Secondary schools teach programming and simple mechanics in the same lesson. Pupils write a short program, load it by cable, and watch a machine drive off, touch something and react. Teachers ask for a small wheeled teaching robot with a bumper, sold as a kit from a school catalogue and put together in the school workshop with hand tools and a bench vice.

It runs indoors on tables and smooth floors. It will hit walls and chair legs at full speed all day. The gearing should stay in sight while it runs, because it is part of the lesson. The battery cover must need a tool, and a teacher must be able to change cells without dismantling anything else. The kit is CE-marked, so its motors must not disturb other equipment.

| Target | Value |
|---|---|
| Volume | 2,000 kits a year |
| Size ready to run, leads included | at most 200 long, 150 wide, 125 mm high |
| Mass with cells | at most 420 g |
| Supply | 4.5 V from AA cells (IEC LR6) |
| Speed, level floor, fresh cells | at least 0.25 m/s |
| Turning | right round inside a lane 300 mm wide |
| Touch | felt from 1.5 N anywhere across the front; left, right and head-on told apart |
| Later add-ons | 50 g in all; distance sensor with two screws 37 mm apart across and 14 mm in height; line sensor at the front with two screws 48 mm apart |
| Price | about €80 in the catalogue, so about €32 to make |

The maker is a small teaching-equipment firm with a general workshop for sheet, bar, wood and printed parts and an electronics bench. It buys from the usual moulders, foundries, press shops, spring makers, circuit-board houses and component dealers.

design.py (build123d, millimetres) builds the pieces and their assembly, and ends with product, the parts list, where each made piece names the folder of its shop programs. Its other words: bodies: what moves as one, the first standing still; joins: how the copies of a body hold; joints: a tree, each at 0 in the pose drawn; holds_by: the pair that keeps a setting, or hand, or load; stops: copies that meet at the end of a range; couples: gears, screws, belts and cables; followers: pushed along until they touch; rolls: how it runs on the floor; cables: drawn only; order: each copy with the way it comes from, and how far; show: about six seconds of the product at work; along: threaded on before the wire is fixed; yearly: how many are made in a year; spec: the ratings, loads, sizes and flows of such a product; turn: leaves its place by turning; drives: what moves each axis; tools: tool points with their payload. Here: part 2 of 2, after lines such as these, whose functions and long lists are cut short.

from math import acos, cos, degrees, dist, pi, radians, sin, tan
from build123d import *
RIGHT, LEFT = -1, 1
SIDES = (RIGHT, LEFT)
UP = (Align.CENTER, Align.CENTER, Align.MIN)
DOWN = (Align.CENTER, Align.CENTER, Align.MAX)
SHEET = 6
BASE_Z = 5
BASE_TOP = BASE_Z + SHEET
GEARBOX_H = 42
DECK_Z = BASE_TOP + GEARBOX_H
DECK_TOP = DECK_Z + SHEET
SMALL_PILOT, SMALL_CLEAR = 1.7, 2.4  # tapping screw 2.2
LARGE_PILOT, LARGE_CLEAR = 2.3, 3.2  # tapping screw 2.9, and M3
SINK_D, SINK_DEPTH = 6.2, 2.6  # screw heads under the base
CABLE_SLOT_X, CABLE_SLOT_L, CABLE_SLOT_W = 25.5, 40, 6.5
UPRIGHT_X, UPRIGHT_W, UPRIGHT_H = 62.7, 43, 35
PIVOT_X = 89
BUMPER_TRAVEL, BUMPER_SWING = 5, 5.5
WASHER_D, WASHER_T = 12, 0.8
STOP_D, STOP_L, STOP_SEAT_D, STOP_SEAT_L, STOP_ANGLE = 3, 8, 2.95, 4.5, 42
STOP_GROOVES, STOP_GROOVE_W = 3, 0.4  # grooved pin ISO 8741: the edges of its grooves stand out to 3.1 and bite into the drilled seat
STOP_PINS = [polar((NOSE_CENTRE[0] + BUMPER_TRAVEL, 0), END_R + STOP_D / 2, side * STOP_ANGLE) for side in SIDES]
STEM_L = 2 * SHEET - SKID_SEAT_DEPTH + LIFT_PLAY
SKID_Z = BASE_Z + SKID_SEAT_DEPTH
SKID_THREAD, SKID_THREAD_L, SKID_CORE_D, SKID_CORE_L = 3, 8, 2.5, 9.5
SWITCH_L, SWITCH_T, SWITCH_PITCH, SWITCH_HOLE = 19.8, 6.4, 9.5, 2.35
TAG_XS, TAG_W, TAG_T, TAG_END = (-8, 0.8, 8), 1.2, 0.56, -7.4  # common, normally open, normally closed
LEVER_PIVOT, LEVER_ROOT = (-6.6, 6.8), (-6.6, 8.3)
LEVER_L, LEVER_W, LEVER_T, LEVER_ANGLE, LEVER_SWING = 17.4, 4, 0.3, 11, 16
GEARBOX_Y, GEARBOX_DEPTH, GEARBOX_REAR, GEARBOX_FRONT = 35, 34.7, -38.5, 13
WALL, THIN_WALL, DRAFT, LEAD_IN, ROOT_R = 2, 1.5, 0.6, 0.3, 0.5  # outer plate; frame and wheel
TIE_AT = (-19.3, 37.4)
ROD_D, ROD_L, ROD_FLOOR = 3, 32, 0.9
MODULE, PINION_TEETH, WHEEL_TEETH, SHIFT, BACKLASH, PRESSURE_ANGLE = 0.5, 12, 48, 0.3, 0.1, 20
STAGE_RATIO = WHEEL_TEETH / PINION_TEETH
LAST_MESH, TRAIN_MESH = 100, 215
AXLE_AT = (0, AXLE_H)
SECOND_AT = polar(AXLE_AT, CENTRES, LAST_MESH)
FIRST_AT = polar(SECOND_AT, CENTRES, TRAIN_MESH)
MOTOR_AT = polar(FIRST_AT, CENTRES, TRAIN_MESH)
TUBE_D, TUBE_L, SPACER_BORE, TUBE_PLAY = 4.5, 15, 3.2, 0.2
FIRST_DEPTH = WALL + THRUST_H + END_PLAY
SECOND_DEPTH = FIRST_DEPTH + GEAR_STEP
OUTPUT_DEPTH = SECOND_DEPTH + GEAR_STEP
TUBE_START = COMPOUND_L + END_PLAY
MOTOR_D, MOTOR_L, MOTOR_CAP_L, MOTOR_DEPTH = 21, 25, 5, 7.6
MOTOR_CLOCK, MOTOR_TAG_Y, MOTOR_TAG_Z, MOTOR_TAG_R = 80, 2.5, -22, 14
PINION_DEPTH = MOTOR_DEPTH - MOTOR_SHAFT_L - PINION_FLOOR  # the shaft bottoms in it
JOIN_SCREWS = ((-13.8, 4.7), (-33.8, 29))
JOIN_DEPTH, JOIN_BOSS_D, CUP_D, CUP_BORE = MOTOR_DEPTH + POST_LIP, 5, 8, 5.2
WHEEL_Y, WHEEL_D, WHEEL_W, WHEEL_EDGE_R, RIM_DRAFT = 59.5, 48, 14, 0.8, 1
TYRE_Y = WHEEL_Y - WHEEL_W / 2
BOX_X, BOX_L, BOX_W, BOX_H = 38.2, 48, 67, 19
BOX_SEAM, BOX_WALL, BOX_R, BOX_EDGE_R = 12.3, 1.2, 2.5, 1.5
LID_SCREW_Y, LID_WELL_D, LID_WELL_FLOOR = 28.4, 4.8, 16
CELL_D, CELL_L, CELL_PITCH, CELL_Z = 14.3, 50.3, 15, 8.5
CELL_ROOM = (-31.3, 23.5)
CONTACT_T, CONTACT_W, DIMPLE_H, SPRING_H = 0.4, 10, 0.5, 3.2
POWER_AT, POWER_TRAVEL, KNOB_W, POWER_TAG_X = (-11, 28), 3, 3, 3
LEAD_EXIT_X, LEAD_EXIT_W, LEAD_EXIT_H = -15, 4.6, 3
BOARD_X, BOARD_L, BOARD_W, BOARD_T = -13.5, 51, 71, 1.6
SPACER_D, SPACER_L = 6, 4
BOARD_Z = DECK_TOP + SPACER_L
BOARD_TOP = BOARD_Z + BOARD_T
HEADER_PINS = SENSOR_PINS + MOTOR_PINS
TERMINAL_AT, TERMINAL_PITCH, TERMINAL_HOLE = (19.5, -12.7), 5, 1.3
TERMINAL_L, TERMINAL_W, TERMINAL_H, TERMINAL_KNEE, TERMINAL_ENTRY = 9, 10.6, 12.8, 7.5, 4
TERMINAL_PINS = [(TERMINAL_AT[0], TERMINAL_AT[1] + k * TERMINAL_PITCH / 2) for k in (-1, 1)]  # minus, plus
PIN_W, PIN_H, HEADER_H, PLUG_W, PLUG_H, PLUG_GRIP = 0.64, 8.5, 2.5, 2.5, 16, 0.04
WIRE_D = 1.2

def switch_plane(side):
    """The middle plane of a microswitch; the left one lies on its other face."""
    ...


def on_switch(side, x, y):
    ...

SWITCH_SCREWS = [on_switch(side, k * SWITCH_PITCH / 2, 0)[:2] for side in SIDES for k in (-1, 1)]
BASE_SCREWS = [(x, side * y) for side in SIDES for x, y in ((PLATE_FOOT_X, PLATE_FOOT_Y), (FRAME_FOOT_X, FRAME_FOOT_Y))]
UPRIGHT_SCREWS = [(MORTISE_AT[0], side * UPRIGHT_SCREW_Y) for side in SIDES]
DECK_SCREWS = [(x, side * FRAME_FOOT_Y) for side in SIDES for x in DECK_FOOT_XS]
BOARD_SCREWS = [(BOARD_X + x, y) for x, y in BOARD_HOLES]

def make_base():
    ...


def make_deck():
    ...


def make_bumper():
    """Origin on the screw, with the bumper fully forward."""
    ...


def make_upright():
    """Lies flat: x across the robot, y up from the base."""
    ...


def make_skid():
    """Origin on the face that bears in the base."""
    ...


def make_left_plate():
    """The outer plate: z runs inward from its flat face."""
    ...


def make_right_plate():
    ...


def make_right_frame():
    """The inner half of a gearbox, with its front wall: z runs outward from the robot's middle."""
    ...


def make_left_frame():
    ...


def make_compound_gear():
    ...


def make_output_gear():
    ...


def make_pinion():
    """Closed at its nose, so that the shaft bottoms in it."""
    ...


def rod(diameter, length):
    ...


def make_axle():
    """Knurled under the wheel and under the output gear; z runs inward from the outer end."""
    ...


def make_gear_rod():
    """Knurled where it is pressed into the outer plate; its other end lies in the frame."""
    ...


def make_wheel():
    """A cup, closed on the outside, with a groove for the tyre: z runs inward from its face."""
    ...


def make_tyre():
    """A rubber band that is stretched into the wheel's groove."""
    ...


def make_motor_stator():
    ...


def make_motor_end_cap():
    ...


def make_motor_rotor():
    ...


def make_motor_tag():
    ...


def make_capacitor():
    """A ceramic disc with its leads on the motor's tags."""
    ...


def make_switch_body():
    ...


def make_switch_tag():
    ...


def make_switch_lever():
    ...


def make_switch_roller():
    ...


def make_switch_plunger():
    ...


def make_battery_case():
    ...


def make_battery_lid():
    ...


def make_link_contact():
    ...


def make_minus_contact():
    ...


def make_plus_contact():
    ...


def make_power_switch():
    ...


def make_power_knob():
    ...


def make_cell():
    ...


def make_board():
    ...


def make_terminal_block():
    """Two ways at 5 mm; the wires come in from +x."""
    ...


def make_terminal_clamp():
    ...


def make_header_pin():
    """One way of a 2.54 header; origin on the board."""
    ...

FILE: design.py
def make_plug():
    """A single crimp socket for a 0.64 square pin."""
    with BuildPart() as plug:
        Box(PLUG_W, PLUG_W, PLUG_H, align=UP)
        Box(PIN_W - PLUG_GRIP, PIN_W - PLUG_GRIP, PIN_H, align=UP, mode=Mode.SUBTRACT)
        with Locations((0, 0, PLUG_H)):
            Box(1.7, 1.7, 4, align=DOWN, mode=Mode.SUBTRACT)
        with Locations((0, -PLUG_W / 2, 6)):
            Box(1.4, 0.8, 2, mode=Mode.SUBTRACT)
    return plug.part


# ---------------------------------------------------------------- standard parts


def pan_screw(d, length, head_d, head_h, tip_d, tip_l):
    with BuildPart() as screw:
        with BuildSketch(Plane.XZ):
            with BuildLine():
                Polyline((0.3 * head_d, head_h), (0, head_h), (0, -length), (tip_d / 2, -length), (d / 2, tip_l - length),
                         (d / 2, 0), (head_d / 2, 0), (head_d / 2, 0.5 * head_h))
                TangentArc((head_d / 2, 0.5 * head_h), (0.3 * head_d, head_h), tangent=(0, 1))
            make_face()
        revolve(axis=Axis.Z)
        with Locations([Location((0, 0, head_h), turn) for turn in (0, 90)]):
            Box(0.55 * head_d, 0.13 * head_d, 0.6 * head_h, align=DOWN, mode=Mode.SUBTRACT)
    return screw.part


def small_screw(length):
    return pan_screw(2.2, length, 4.2, 1.8, 0.4, 1.8)


def large_screw(length):
    return pan_screw(2.9, length, 5.5, 2.4, 0.6, 2.3)


def ring(outside, bore, length):
    with BuildPart() as tube:
        Cylinder(outside / 2, length, align=UP)
        Hole(bore / 2)
    return tube.part


def make_switch_screw():
    return small_screw(12)


def make_gearbox_screw():
    return small_screw(9.5)


def make_lid_screw():
    return small_screw(6.5)


def make_board_screw():
    return small_screw(10)


def make_chassis_screw():
    return large_screw(9.5)


def make_bumper_screw():
    return pan_screw(3, 8, 5.6, 2.4, 2.3, 0.35)


def make_bumper_washer():
    return ring(WASHER_D, LARGE_CLEAR, WASHER_T)


def make_stop_pin():
    """Grooved on the half that goes into the bumper; like the knurls, the raised edges aren't drawn."""
    with BuildPart() as pin:
        add(rod(STOP_D, STOP_L))
        with BuildSketch(Plane.XY.offset(STOP_L / 2)):
            with PolarLocations(STOP_D / 2, STOP_GROOVES):
                RegularPolygon(STOP_GROOVE_W / 2, 4)
        extrude(amount=STOP_L / 2, mode=Mode.SUBTRACT)
    return pin.part


def make_board_spacer():
    return ring(SPACER_D, SMALL_CLEAR, SPACER_L)


def make_spacer_tube():
    return ring(TUBE_D, SPACER_BORE, TUBE_L)


# ---------------------------------------------------------------- places


def point(side, at, depth):
    """A point of a gearbox, so deep under its outer face."""
    return (at[0], side * (GEARBOX_Y - depth), BASE_TOP + at[1])


def across(side, at, depth, turn=0, inward=True):
    """The place of a piece whose axis runs across the robot."""
    x_dir = (cos(radians(turn)), 0, sin(radians(turn)))
    return Plane(point(side, at, depth), x_dir=x_dir, z_dir=(0, -side if inward else side, 0)).location


def meshed(wheel_turn, toward):
    """The turn of a pinion that lies in that direction from its wheel."""
    return toward + 180 + 180 / PINION_TEETH - (wheel_turn - toward) * STAGE_RATIO


def motor_place(side):
    return across(side, MOTOR_AT, MOTOR_DEPTH, MOTOR_CLOCK, inward=False)


def in_box(x, y, z):
    return (BOX_X + x, y, BASE_TOP + z)


def on_board(at, height=0):
    return (BOARD_X + at[0], at[1], BOARD_TOP + height)


def along_box(x, y, way):
    return Plane(in_box(x, y, CELL_Z), x_dir=(1, 0, 0), z_dir=(0, way, 0)).location


SECOND_TURN = meshed(0, LAST_MESH)
FIRST_TURN = meshed(SECOND_TURN, TRAIN_MESH)
PINION_TURN = meshed(FIRST_TURN, TRAIN_MESH)
WHEEL_DEPTH = GEARBOX_Y - WHEEL_Y
STEM_TOP = SKID_Z + STEM_L
CELL_SEAT = CONTACT_T + SPRING_H

if __name__ == "__main__":
    gear, output_gear, pinion, gear_rod, axle = make_compound_gear(), make_output_gear(), make_pinion(), make_gear_rod(), make_axle()
    wheel, tyre, spacer_tube, stop_pin = make_wheel(), make_tyre(), make_spacer_tube(), make_stop_pin()
    stator, end_cap, rotor, motor_tag, capacitor = make_motor_stator(), make_motor_end_cap(), make_motor_rotor(), make_motor_tag(), make_capacitor()
    switch, switch_tag, lever, roller, plunger = make_switch_body(), make_switch_tag(), make_switch_lever(), make_switch_roller(), make_switch_plunger()
    switch_screw, gearbox_screw, board_screw, chassis_screw = make_switch_screw(), make_gearbox_screw(), make_board_screw(), make_chassis_screw()
    cell, link, board_spacer = make_cell(), make_link_contact(), make_board_spacer()
    terminal_clamp, header_pin, plug = make_terminal_clamp(), make_header_pin(), make_plug()
    rod_seats = ((FIRST_AT, 0), (SECOND_AT, ROD_FLOOR), (TIE_AT, 0))
    gear_seats = ((FIRST_AT, FIRST_DEPTH, FIRST_TURN), (SECOND_AT, SECOND_DEPTH, SECOND_TURN))
    assembly = Compound(children=[
        Location((0, 0, BASE_Z)) * make_base(),  # Base-1
        Location((0, 0, DECK_Z)) * make_deck(),  # Deck-1
        Location((PIVOT_X, 0, BASE_TOP)) * make_bumper(),  # Bumper-1
        Location(Plane((UPRIGHT_X, 0, BASE_TOP), x_dir=(0, 1, 0), z_dir=(1, 0, 0))) * make_upright(),  # Upright-1
        Location((PIVOT_X, 0, SKID_Z)) * make_skid(),  # Skid-1
        *[Location((x, y, BASE_TOP + STOP_SEAT_L - STOP_L)) * stop_pin for x, y in STOP_PINS],  # Stop pin
        Location((PIVOT_X, 0, STEM_TOP)) * make_bumper_washer(),  # Bumper washer-1
        Location((PIVOT_X, 0, STEM_TOP + WASHER_T)) * make_bumper_screw(),  # Bumper screw-1
        across(RIGHT, (0, 0), 0) * make_right_plate(),  # Right plate-1
        across(LEFT, (0, 0), 0) * make_left_plate(),  # Left plate-1
        across(RIGHT, (0, 0), GEARBOX_DEPTH, inward=False) * make_right_frame(),  # Right frame-1
        across(LEFT, (0, 0), GEARBOX_DEPTH, inward=False) * make_left_frame(),  # Left frame-1
        *[across(side, at, depth) * gear_rod for side in SIDES for at, depth in rod_seats],  # Gear rod
        *[across(side, at, depth, turn) * gear for side in SIDES for at, depth, turn in gear_seats],  # Compound gear
        *[across(side, at, depth + TUBE_START) * spacer_tube for side in SIDES for at, depth, _ in gear_seats],  # Spacer tube
        *[across(side, AXLE_AT, OUTPUT_DEPTH) * output_gear for side in SIDES],  # Output gear
        *[across(side, AXLE_AT, WHEEL_DEPTH) * axle for side in SIDES],  # Axle
        *[across(side, AXLE_AT, WHEEL_DEPTH) * wheel for side in SIDES],  # Wheel
        *[across(side, AXLE_AT, GEARBOX_Y - TYRE_Y) * tyre for side in SIDES],  # Tyre
        *[across(side, MOTOR_AT, PINION_DEPTH, PINION_TURN) * pinion for side in SIDES],  # Pinion
        *[motor_place(side) * stator for side in SIDES],  # Motor stator
        *[motor_place(side) * end_cap for side in SIDES],  # Motor end cap
        *[motor_place(side) * rotor for side in SIDES],  # Motor rotor
        *[motor_place(side) * Location((0, k * MOTOR_TAG_Y, 0)) * motor_tag for side in SIDES for k in (-1, 1)],  # Motor tag
        *[motor_place(side) * capacitor for side in SIDES],  # Capacitor
        *[across(side, at, JOIN_DEPTH + WALL) * gearbox_screw for side in SIDES for at in JOIN_SCREWS],  # Gearbox screw
        *[Location((x, y, BASE_Z + SINK_DEPTH), (180, 0, 0)) * chassis_screw for x, y in BASE_SCREWS + UPRIGHT_SCREWS],  # Base screw
        *[Location((x, y, DECK_TOP - SINK_DEPTH)) * chassis_screw for x, y in DECK_SCREWS],  # Deck screw
        *[switch_plane(side).location * switch for side in SIDES],  # Switch body
        *[switch_plane(side).location * Location((x, 0, 0)) * switch_tag for side in SIDES for x in TAG_XS],  # Switch tag
        *[switch_plane(side).location * lever for side in SIDES],  # Switch lever
        *[switch_plane(side).location * roller for side in SIDES],  # Switch roller
        *[switch_plane(side).location * plunger for side in SIDES],  # Switch plunger
        *[Location((x, y, BASE_TOP + SWITCH_T)) * switch_screw for x, y in SWITCH_SCREWS],  # Switch screw
        Location(in_box(0, 0, 0)) * make_battery_case(),  # Battery case-1
        Location(in_box(0, 0, 0)) * make_battery_lid(),  # Battery lid-1
        Location(in_box(0, LID_SCREW_Y, LID_WELL_FLOOR)) * make_lid_screw(),  # Lid screw-1
        along_box(CELL_PITCH, CELL_ROOM[0], 1) * make_minus_contact(),  # Minus contact-1
        along_box(CELL_PITCH / 2, CELL_ROOM[1], -1) * link,  # Link contact-1
        along_box(-CELL_PITCH / 2, CELL_ROOM[0], 1) * link,  # Link contact-2
        along_box(-CELL_PITCH, CELL_ROOM[1], -1) * make_plus_contact(),  # Plus contact-1
        Location(in_box(*POWER_AT, BOX_WALL)) * make_power_switch(),  # Power switch-1
        Location(in_box(POWER_AT[0] + POWER_TRAVEL / 2, POWER_AT[1], BOX_WALL)) * make_power_knob(),  # Power knob-1
        along_box(-CELL_PITCH, CELL_ROOM[0] + CELL_SEAT, 1) * cell,  # Cell-1
        along_box(0, CELL_ROOM[1] - CELL_SEAT, -1) * cell,  # Cell-2
        along_box(CELL_PITCH, CELL_ROOM[0] + CELL_SEAT, 1) * cell,  # Cell-3
        Location((BOARD_X, 0, BOARD_Z)) * make_board(),  # Board-1
        *[Location((x, y, DECK_TOP)) * board_spacer for x, y in BOARD_SCREWS],  # Board spacer
        *[Location((x, y, BOARD_TOP)) * board_screw for x, y in BOARD_SCREWS],  # Board screw
        Location(on_board(TERMINAL_AT)) * make_terminal_block(),  # Terminal block-1
        *[Location(on_board(at)) * terminal_clamp for at in TERMINAL_PINS],  # Terminal clamp
        *[Location(on_board(at)) * header_pin for at in HEADER_PINS],  # Header pin
        *[Location(on_board(at, HEADER_H)) * plug for at in HEADER_PINS],  # Plug
    ])

# ---------------------------------------------------------------- product

RED, BLACK, WHITE = "#e5413f plastic", "#1c1b1d plastic", "#f0ede6 plastic"
CLEAR = "#dde6e8 plastic"  # clear ABS, drawn in a pale tint
MOTOR = "DC motor 140, 3 to 6 V, 0.7 W, 6 ohm, 8000 rpm at 4.5 V, knurled shaft"
MICROSWITCH = "microswitch with roller lever 19.8 x 10 x 6.4, 125 V 3 A, 0.5 N, release 0.2 N"
BATTERY_BOX = "battery box 3 x AA with lid, slide switch 2 A and leads"
TERMINAL = "screw terminal 2 x 5.0, 250 V 16 A"
NAMES = {RIGHT: "right", LEFT: "left"}
NUMBER = {RIGHT: 1, LEFT: 2}


def nth(piece, side, k=1, each=1):
    """The k-th of the copies of a piece on one side."""
    return f"{piece}-{(NUMBER[side] - 1) * each + k}"


def copies(piece, count):
    return [f"{piece}-{k + 1}" for k in range(count)]


def made(folder, material, finish):
    return {"folder": folder, "material": material, "finish": finish}


def bought(name, material, finish, grams):
    return {"bought": name, "material": material, "finish": finish, "grams": grams}


def side_bodies(side):
    name = NAMES[side]
    return {
        f"{name} wheel": [nth(piece, side) for piece in ("Wheel", "Tyre", "Axle", "Output gear")],
        f"{name} second gear": [nth("Compound gear", side, 2, 2)],
        f"{name} first gear": [nth("Compound gear", side, 1, 2)],
        f"{name} rotor": [nth("Motor rotor", side), nth("Pinion", side)],
        f"{name} lever": [nth(piece, side) for piece in ("Switch lever", "Switch roller", "Switch plunger")],
    }


def side_joints(side):
    name = NAMES[side]
    shafts = (("wheel", AXLE_AT, 0), ("second gear", SECOND_AT, SECOND_DEPTH), ("first gear", FIRST_AT, FIRST_DEPTH), ("rotor", MOTOR_AT, MOTOR_DEPTH))
    joints = [{"name": f"{name} {body}", "type": "hinge", "on": "frame", "moves": f"{name} {body}", "at": point(side, at, depth), "axis": [0, 1, 0]}
              for body, at, depth in shafts]
    return joints + [{"name": f"{name} lever", "type": "hinge", "on": "frame", "moves": f"{name} lever", "at": on_switch(side, *LEVER_PIVOT),
                      "axis": [0, 0, side], "range": [0, LEVER_SWING]}]


def side_couples(side):
    train = [("wheel", nth("Output gear", side)), ("second gear", nth("Compound gear", side, 2, 2)),
             ("first gear", nth("Compound gear", side, 1, 2)), ("rotor", nth("Pinion", side))]
    return [{"follows": f"{NAMES[side]} {fast}", "drive": f"{NAMES[side]} {slow}", "ratio": -STAGE_RATIO, "between": [small, large]}
            for (slow, large), (fast, small) in zip(train, train[1:])]


def side_joins(side):
    plate = f"{NAMES[side].title()} plate-1"
    return [
        *[[nth("Gear rod", side, k, 3), plate, "press"] for k in (1, 2, 3)],
        [nth("Axle", side), nth("Output gear", side), "press"],
        [nth("Axle", side), nth("Wheel", side), "press"],
        [nth("Wheel", side), nth("Tyre", side), "press"],  # stretched into its groove
        [nth("Motor end cap", side), f"{NAMES[side].title()} frame-1", "press"],
        [nth("Motor rotor", side), nth("Pinion", side), "press"],
        *[[nth("Capacitor", side), nth("Motor tag", side, k, 2), "solder"] for k in (1, 2)],
    ]


def put(names, way=None, travel=None):
    return {"put": names, "from": way, "travel": travel} if way else {"put": names}


def side_order(side):
    """A gearbox is built up on its outer plate and closed by its frame, which brings the motor; it lies on that frame for the wheel."""
    name, inner, outer = NAMES[side], [0, -side, 0], [0, side, 0]
    tags = [nth("Motor tag", side, k, 2) for k in (1, 2)]
    return [
        {"group": f"{name} motor", "steps": [
            put([nth(piece, side) for piece in ("Motor stator", "Motor end cap", "Motor rotor")] + tags),
            put([nth("Capacitor", side)], inner, 10),
            put([nth("Pinion", side)], outer, 10)]},
        {"group": f"{name} frame", "steps": [put([f"{name.title()} frame-1"]), put([f"@{name} motor"], outer, 40)]},
        {"group": f"{name} axle", "steps": [put([nth("Axle", side)]), put([nth("Output gear", side)], inner, 20)]},
        {"group": f"{name} wheel", "steps": [put([nth("Wheel", side)]), put([nth("Tyre", side)], outer, 15)]},
        {"group": f"{name} gearbox", "steps": [
            put([f"{name.title()} plate-1"]),
            put([nth("Gear rod", side, k, 3) for k in (1, 2, 3)], inner, 15),
            put([nth("Compound gear", side, 1, 2)], inner, 35),
            put([nth("Compound gear", side, 2, 2)], inner, 35),
            put([f"@{name} axle"], inner, 60),
            put([nth("Spacer tube", side, k, 2) for k in (1, 2)], inner, 30),
            put([f"@{name} frame"], inner, 40),
            put([nth("Gearbox screw", side, k, 2) for k in (1, 2)], inner, 35),
            put([f"@{name} wheel"], outer, 25)]},
        put([f"@{name} gearbox"], [0, 0, 1], 60),
        put([nth("Base screw", side, k, 2) for k in (1, 2)], [0, 0, -1], 20),
    ]


def switch_unit(side):
    return [nth(f"Switch {part}", side) for part in ("body", "lever", "roller", "plunger")] + [nth("Switch tag", side, k, 3) for k in (1, 2, 3)]


ABOVE, BELOW, ASTERN = (0, 0, 1), (0, 0, -1), (-1, 0, 0)
GREEN_WIRE, RED_WIRE, BLACK_WIRE = "#1fa5a3 plastic", "#d8262c plastic", "#1c1b1d plastic"


def wire(finish, points, start=None, end=None, d=WIRE_D):
    """A lead that runs smoothly through its points."""
    steps = [(Vector(b) - Vector(a)).normalized() for a, b in zip(points, points[1:])]
    ways = [Vector(start) if start else steps[0], *(a + b for a, b in zip(steps, steps[1:])), Vector(end) if end else steps[-1]]
    return {"d": d, "finish": finish, "through": [["frame", list(at), list(way.normalized())] for at, way in zip(points, ways)]}


def from_plug(k):
    return [on_board(HEADER_PINS[k], HEADER_H + PLUG_H - 3), on_board(HEADER_PINS[k], HEADER_H + PLUG_H + 0.5)]


def through_slot(x, y):
    return [(CABLE_SLOT_X + x, y, DECK_TOP - 0.5), (CABLE_SLOT_X + x, y, DECK_Z)]


def to_switch(side, tag):
    return on_switch(side, TAG_XS[tag], TAG_END)


def to_motor(side, rear):
    """In at the port, under the second gear's rod and over the first one's, to a tag of the motor."""
    way = [(18, 3.8, 38.5), (12, 4, 37.3), (5, 4.6, 35.5), (-2, 5.5, 34.5), (-9, 7.5, 37), (-15, 8.5, 39), (-22, 8.5, 38)] if rear else \
          [(19, 2.8, 36.8), (12, 3.1, 35.2), (5, 3.4, 33.3), (-2, 4, 32.3), (-8, 5.5, 34.5), (-15, 6.5, 37)]
    tag = motor_place(side) * Location((MOTOR_TAG_R - 1, (-side if rear else side) * MOTOR_TAG_Y, MOTOR_TAG_Z + 0.3 + WIRE_D / 2))
    return [(x, side * y, z) for x, y, z in way] + [tuple(tag.position)]


def to_terminal(k):
    x, y, z = on_board(TERMINAL_PINS[k], TERMINAL_ENTRY)
    return [(x + 5, y, z), (x, y, z)]


LID_LIFT = (UPRIGHT_H - BOX_SEAM + GEARBOX_H - BOX_H) / 2  # midway between clearing the upright and meeting the deck
CONTACT_TOP, POWER_TAG_TOP, EXIT_Z = CELL_Z + CONTACT_W / 2, BOX_WALL + 7.5, BOX_SEAM + LEAD_EXIT_H / 2
SENSOR_LEADS = [
    wire(GREEN_WIRE, [*from_plug(0), (-4, -31, 94), (3, -24, 107), (9, -19, 110), (16, -14, 107), (21, -12, 101), (23, -12, 93), (22, -14, 85),
                      (21, -19, 78), (21, -22, 71), (22.5, -20.5, 64), *through_slot(-0.5, -17.5), (22, -24, 45), (19, -35, 36), (17.5, -38, 25),
                      (19, -38.5, 15.5), (25, -40, 13), (36, -41, 17.5), (51, -38, 26), (63, -34, 31.5), (71.5, -28.5, 28),
                      to_switch(RIGHT, 0)], end=(0.3, 0.2, -1)),
    wire(GREEN_WIRE, [*from_plug(1), (-2, -26, 89.5), (7, -19, 91), (14, -11, 86), (20, -4, 79), (25, 2, 73), (27, 5.5, 65), *through_slot(1.5, 7),
                      (28.5, 13, 44), (30, 25, 38), (34, 34.5, 35), (42.5, 38.5, 31.5), (50, 39, 28.5), (61, 36.5, 18), (66.5, 32, 14.5),
                      to_switch(LEFT, 1)]),
    wire(GREEN_WIRE, [*from_plug(2), (2, -31, 94), (5.5, -27, 103), (11, -21, 107), (17, -11, 107), (26, 1, 103), (34.5, 12, 93), (38, 18, 81),
                      (37.5, 18, 70), (34.5, 13, 64.5), (30.5, 4, 63), (28, -4, 62), (27.3, -9.5, 58), (27.5, -11, 52.5), (31, -7, 48),
                      (33, 8, 47), (38, 20.5, 48), (49.5, 32, 44.5), (60, 38, 42), (68.5, 38, 37), (72, 34, 30), (71.5, 27, 21), (72, 22.5, 16),
                      to_switch(LEFT, 0)]),
    wire(GREEN_WIRE, [*from_plug(3), (4, -26, 89.5), (11, -23, 92.5), (17, -20, 93), (23, -16, 90), (28, -13, 83), (30, -12, 73), (29, -13, 64),
                      *through_slot(1.5, -15), (33, -13.5, 45), (48, -22, 41), (63, -27, 35), (67.5, -28.5, 28), (69.5, -29.5, 19),
                      to_switch(RIGHT, 1)]),
]
MOTOR_LEADS = [
    wire(BLACK_WIRE, [*from_plug(4), (-21.5, 26, 89), (-11, 22, 90), (6, 14, 89), (18.5, 8, 83.5), (25.5, 4, 72), *through_slot(1, 1), (24, -2, 44),
                      *to_motor(RIGHT, True)]),
    wire(RED_WIRE, [*from_plug(5), (-17, 26, 90), (-6, 21, 91), (7, 15, 90.5), (19, 9, 85.5), (25, 5, 78), (26.5, 1, 68.5),
                    *through_slot(1.5, -4.5), (25, -4, 43), *to_motor(RIGHT, False)]),
    wire(BLACK_WIRE, [*from_plug(6), (-13, 25, 88), (-6, 19, 87), (8, 6, 83), (19, -2, 77.5), (24, -5, 66), *through_slot(-1.5, -6),
                      (23, 0, 45.5), *to_motor(LEFT, True)]),
    wire(RED_WIRE, [*from_plug(7), (-7.5, 26, 88), (0, 23, 89), (10, 17, 87.5), (20, 11, 83), (25, 7, 74), *through_slot(-1, 4), (24, 3.5, 43),
                    *to_motor(LEFT, False)]),
]
BATTERY_LEADS = [
    wire(BLACK_WIRE, [in_box(CELL_PITCH, CELL_ROOM[0] + 0.8, CONTACT_TOP), in_box(13, -26, 16.8), in_box(-2, -2, 16.9), in_box(-15, 21, 16.8),
                      in_box(LEAD_EXIT_X - 1, 27.5, 14.5), in_box(LEAD_EXIT_X - 1, BOX_W / 2, EXIT_Z), (21.5, 39.5, 28), (24, 35, 38), (26.5, 20, 46),
                      (27, 15.5, DECK_Z), (27.3, 15.5, DECK_TOP), (27.5, 15, 66), (22, 6, 71), (17, -9, 70.5), *to_terminal(0)], end=ASTERN),
    wire(RED_WIRE, [in_box(POWER_AT[0] - POWER_TAG_X, POWER_AT[1], POWER_TAG_TOP - 0.5), in_box(LEAD_EXIT_X + 1, BOX_W / 2 - 1, EXIT_Z),
                    (23.5, 38.5, 28), (25, 33, 37), (24.5, 21, 45), *through_slot(-1, 17)[::-1], (25, 13, 66), (20.5, 2, 69.5), (16, -7.5, 69),
                    *to_terminal(1)], start=ABOVE, end=ASTERN),
    wire(RED_WIRE, [in_box(-CELL_PITCH, CELL_ROOM[1] - 0.2, CONTACT_TOP), in_box(-11, 25.5, 15),
                    in_box(POWER_AT[0] + POWER_TAG_X, POWER_AT[1], POWER_TAG_TOP)], start=(0.5, 0.2, 1), end=BELOW, d=0.8),
]

product = {
    "name": "Two-wheeled bumper robot kit",
    "yearly": 2000,
    "pieces": {
        "Base": made("base", "PVC", RED),
        "Deck": made("deck", "PVC", RED),
        "Bumper": made("bumper", "PVC", RED),
        "Upright": made("upright", "PVC", RED),
        "Skid": {**made("skid", "acetal (POM)", WHITE),
                 "threads": [{"male": False, "d": SKID_THREAD, "pitch": 0.5, "from": [0, 0, STEM_L], "to": [0, 0, STEM_L - SKID_THREAD_L]}]},
        "Right plate": made("right_plate", "ABS", CLEAR),
        "Left plate": made("left_plate", "ABS", CLEAR),
        "Right frame": made("right_frame", "ABS", BLACK),
        "Left frame": made("left_frame", "ABS", BLACK),
        "Pinion": made("pinion", "acetal (POM)", WHITE),
        "Compound gear": made("compound_gear", "acetal (POM)", WHITE),
        "Output gear": made("output_gear", "acetal (POM)", WHITE),
        "Axle": made("axle", "stainless steel 303", "stainless steel"),
        "Wheel": made("wheel", "ABS", CLEAR),
        "Tyre": made("tyre", "rubber NR", "#59565b rubber"),
        "Board": made("board", "FR4", "black plastic"),
        "Gear rod": made("gear_rod", "stainless steel 303", "stainless steel"),
        "Spacer tube": bought("nylon spacer 3.2 x 4.5 x 15", "PA6", WHITE, 0.15),
        "Board spacer": bought("nylon spacer 2.4 x 6 x 4", "PA6", WHITE, 0.1),
        "Stop pin": bought("grooved pin ISO 8741 3 x 8", "steel", "zinc steel", 0.44),
        "Bumper washer": bought("wide washer 3.2 x 12 x 0.8", "steel", "zinc steel", 0.7),
        "Bumper screw": {"bought": "ISO7045 M3x8", "finish": "zinc steel"},
        "Switch screw": {"bought": "TAPPING 2.2x12", "finish": "zinc steel"},
        "Gearbox screw": {"bought": "TAPPING 2.2x9.5", "finish": "zinc steel"},
        "Board screw": {"bought": "TAPPING 2.2x10", "finish": "zinc steel"},
        "Lid screw": {"bought": "TAPPING 2.2x6.5", "finish": "blackened steel"},
        "Base screw": {"bought": "TAPPING 2.9x9.5", "finish": "zinc steel"},
        "Deck screw": {"bought": "TAPPING 2.9x9.5", "finish": "zinc steel"},
        "Motor stator": bought(MOTOR, "steel", "zinc steel", 16.5),
        "Motor end cap": bought(MOTOR, "PA6", BLACK, 1.5),
        "Motor rotor": bought(MOTOR, "steel", "steel", 0.8),
        "Motor tag": bought(MOTOR, "brass", "brass", 0.02),
        "Capacitor": bought("ceramic capacitor 100 nF 50 V", "ceramic", "#c87a35 plastic", 0.2),
        "Switch body": bought(MICROSWITCH, "PA6", BLACK, 1.4),
        "Switch tag": bought(MICROSWITCH, "brass", "chrome", 0.03),
        "Switch lever": bought(MICROSWITCH, "stainless steel", "chrome", 0.25),
        "Switch roller": bought(MICROSWITCH, "PA6", BLACK, 0.06),
        "Switch plunger": bought(MICROSWITCH, "PA6", BLACK, 0.01),
        "Battery case": bought(BATTERY_BOX, "ABS", BLACK, 9),
        "Battery lid": bought(BATTERY_BOX, "ABS", BLACK, 6),
        "Minus contact": bought(BATTERY_BOX, "steel", "chrome", 0.4),
        "Link contact": bought(BATTERY_BOX, "steel", "chrome", 0.9),
        "Plus contact": bought(BATTERY_BOX, "steel", "chrome", 0.3),
        "Power switch": bought(BATTERY_BOX, "steel", "zinc steel", 0.6),
        "Power knob": bought(BATTERY_BOX, "ABS", BLACK, 0.1),
        "Cell": {"bought": "CELL AA", "grams": 23},
        "Terminal block": bought(TERMINAL, "PA6", "#4a4fb5 plastic", 1),
        "Terminal clamp": bought(TERMINAL, "brass", "zinc steel", 0.6),
        "Header pin": bought("pin header 1 x 1, 2.54, 3 A", "brass", BLACK, 0.06),
        "Plug": bought("crimp plug 1 x 1, 2.54, 3 A", "PA6", BLACK, 0.15),
    },
    "bodies": {"frame": ["Base-1"], **side_bodies(RIGHT), **side_bodies(LEFT), "bumper": ["Bumper-1", *copies("Stop pin", 2)],
               "power knob": ["Power knob-1"]},
    "joins": [
        ["Skid-1", "Base-1", "press"],
        *[[pin, "Bumper-1", "press"] for pin in copies("Stop pin", 2)],
        ["Battery case-1", "Base-1", "glue"],  # double-sided tape, which is not drawn
        *side_joins(RIGHT), *side_joins(LEFT),
        *[[pin, "Board-1", "solder"] for pin in copies("Header pin", 8) + copies("Terminal clamp", 2)],
        *[[pin, plug, "press"] for pin, plug in zip(copies("Header pin", 8), copies("Plug", 8))],
    ],

    "joints": [
        *side_joints(RIGHT), *side_joints(LEFT),
        {"name": "bumper", "type": "turn-slide", "on": "frame", "moves": "bumper", "at": [PIVOT_X, 0, BASE_TOP + SHEET / 2], "axis": [-1, 0, 0],
         "about": [0, 0, 1], "range": {"slide": [0, BUMPER_TRAVEL], "turn": [-BUMPER_SWING, BUMPER_SWING]}},
        {"name": "power", "type": "slide", "on": "frame", "moves": "power knob", "at": in_box(*POWER_AT, BOX_WALL), "axis": [-1, 0, 0],
         "range": [0, POWER_TRAVEL], "holds_by": ["Power switch-1", "Power knob-1"]},
    ],
    "stops": [
        {"joint": "bumper.slide", "at": 0, "between": ["Bumper-1", "Skid-1"]},
        {"joint": "bumper.slide", "at": BUMPER_TRAVEL, "between": ["Stop pin-1", "Base-1"]},
        *[{"joint": "bumper.turn", "at": side * BUMPER_SWING, "between": [nth("Stop pin", side), "Base-1"]} for side in SIDES],
    ],
    "couples": side_couples(RIGHT) + side_couples(LEFT),
    "followers": [{"joint": f"{NAMES[side]} lever", "between": [nth("Switch roller", side), "Bumper-1"], "toward": -1} for side in SIDES],
    "rolls": {"along": [1, 0, 0], "wheels": [[f"{NAMES[side]} wheel", nth("Tyre", side)] for side in SIDES]},
    # A motor has 6 ohm and 4.9 mN m per A, and idles at 0.06 A; its bridge adds 1.1 ohm, and the supply 0.6 ohm that both motors share.
    # Through 64 to 1 at 0.73, on 4.5 V with both wheels driven: 122 rpm free, 89 rpm at 0.03 N m and 0.19 A, 0.11 N m stalled at 0.54 A.
    # A tyre slips at 0.035 N m.
    "drives": [{"joint": f"{NAMES[side]} wheel", "by": [nth("Motor stator", side), nth("Motor rotor", side)],
                "rated": 0.03, "peak": 0.11, "speed": 720, "brake": False} for side in SIDES],
    "tools": [{"on": "Upright-1", "at": [UPRIGHT_X + SHEET, 0, BASE_TOP + 24], "payload_kg": 0.05}],
    # Source: three AA cells, 4.5 V fresh and 3.3 V spent. The battery box's slide switch lies in the plus lead and cuts everything.
    # Motor rail VBAT: battery leads, screw terminal J1, resettable fuse F1 (holds 1.1 A, trips at 2.2 A) and MOSFET Q5, which blocks
    # swapped leads. It feeds the dual MOSFET bridge U2 (2.7 to 18 V, 1 A a channel, cut-outs for current and heat)
    # and the spare outputs Q1 to Q4.
    # Logic rail VDD: from VBAT through diode D5, 4.2 to 3 V, 3 mA; C1 carries it through a reversal. It feeds the controller U1
    # (1.8 to 5.5 V, bought with the bootstrap that loads programs through the jack J2), U2's enable and the switches.
    # Right motor: U2 outputs 3 and 4, pins J7 and J8. Left motor: U2 outputs 2 and 1, pins J9 and J10.
    # Each takes 0.1 to 0.2 A running, 0.58 A held alone, and 1 A for some milliseconds when both are reversed at full speed.
    # With both wheels held, U2 loses 0.65 W and warms by 40 K.
    # Right switch: VDD from J3, input 1 at J6. Left switch: VDD from J5, input 0 at J4. Each input has a 10 k pull-down.
    "cables": SENSOR_LEADS + MOTOR_LEADS + BATTERY_LEADS,
    "order": [
        put(["Base-1"]),
        put(["Upright-1"], ABOVE, 15),
        put(["Base screw-5", "Base screw-6"], BELOW, 20),
        *side_order(RIGHT), *side_order(LEFT),
        *[put(switch_unit(side), ABOVE, 15) for side in SIDES],
        put(copies("Switch screw", 4), ABOVE, 20),
        put(["Skid-1"], BELOW, 15),
        {"group": "bumper", "steps": [put(["Bumper-1"]), put(copies("Stop pin", 2), BELOW, 10)]},
        put(["@bumper"], ABOVE, 15),
        put(["Bumper washer-1"], ABOVE, 10),
        put(["Bumper screw-1"], ABOVE, 20),
        put(["Battery case-1", "Minus contact-1", "Link contact-1", "Link contact-2", "Plus contact-1", "Power switch-1", "Power knob-1"], ABOVE, 60),
        put(["Deck-1"], ABOVE, 20),
        put(copies("Deck screw", 4), ABOVE, 15),
        put(copies("Board spacer", 4), ABOVE, 10),
        {"group": "board", "steps": [
            put(["Board-1"]),
            put(["Terminal block-1", *copies("Terminal clamp", 2)], ABOVE, 10),
            put(copies("Header pin", 8), ABOVE, 10)]},
        put(["@board"], ABOVE, 20),
        put(copies("Board screw", 4), ABOVE, 30),
        put(copies("Plug", 8), ABOVE, 15),
        # cells and lid go in last, the way they are changed
        {"put": ["Cell-1"], "path": [[0, 0, 20], [2 * CELL_PITCH, 0, 0], [0, 0, 40]]},
        {"put": ["Cell-2"], "path": [[0, 0, 20], [CELL_PITCH, 0, 0], [0, 0, 40]]},
        put(["Cell-3"], ABOVE, 60),
        {"put": ["Battery lid-1"], "path": [[0, -0.7, 0], [0, 0, LID_LIFT], [BOX_L + 2 * SHEET, 0, 0]]},
        put(["Lid screw-1"], ABOVE, 45),
    ],
    "show": [
        {"move": {"roll": 200}, "seconds": 1.2},
        {"move": {"roll": 200 + BUMPER_TRAVEL, "bumper.slide": BUMPER_TRAVEL}, "seconds": 0.3},
        {"move": {"roll": 100, "bumper.slide": 0}, "seconds": 0.8},
        {"move": {"roll": 170}, "seconds": 0.6},
        {"move": {"roll": 174, "bumper.turn": -BUMPER_SWING}, "seconds": 0.3},
        {"move": {"roll": 60, "bumper.turn": 0}, "seconds": 0.8},
        {"move": {"roll": 130}, "seconds": 0.6},
        {"move": {"roll": 134, "bumper.turn": BUMPER_SWING}, "seconds": 0.3},
        {"move": {"roll": 0, "bumper.turn": 0}, "seconds": 1},
    ],
    "spec": {"grams": 380, "volts": 4.5},
}
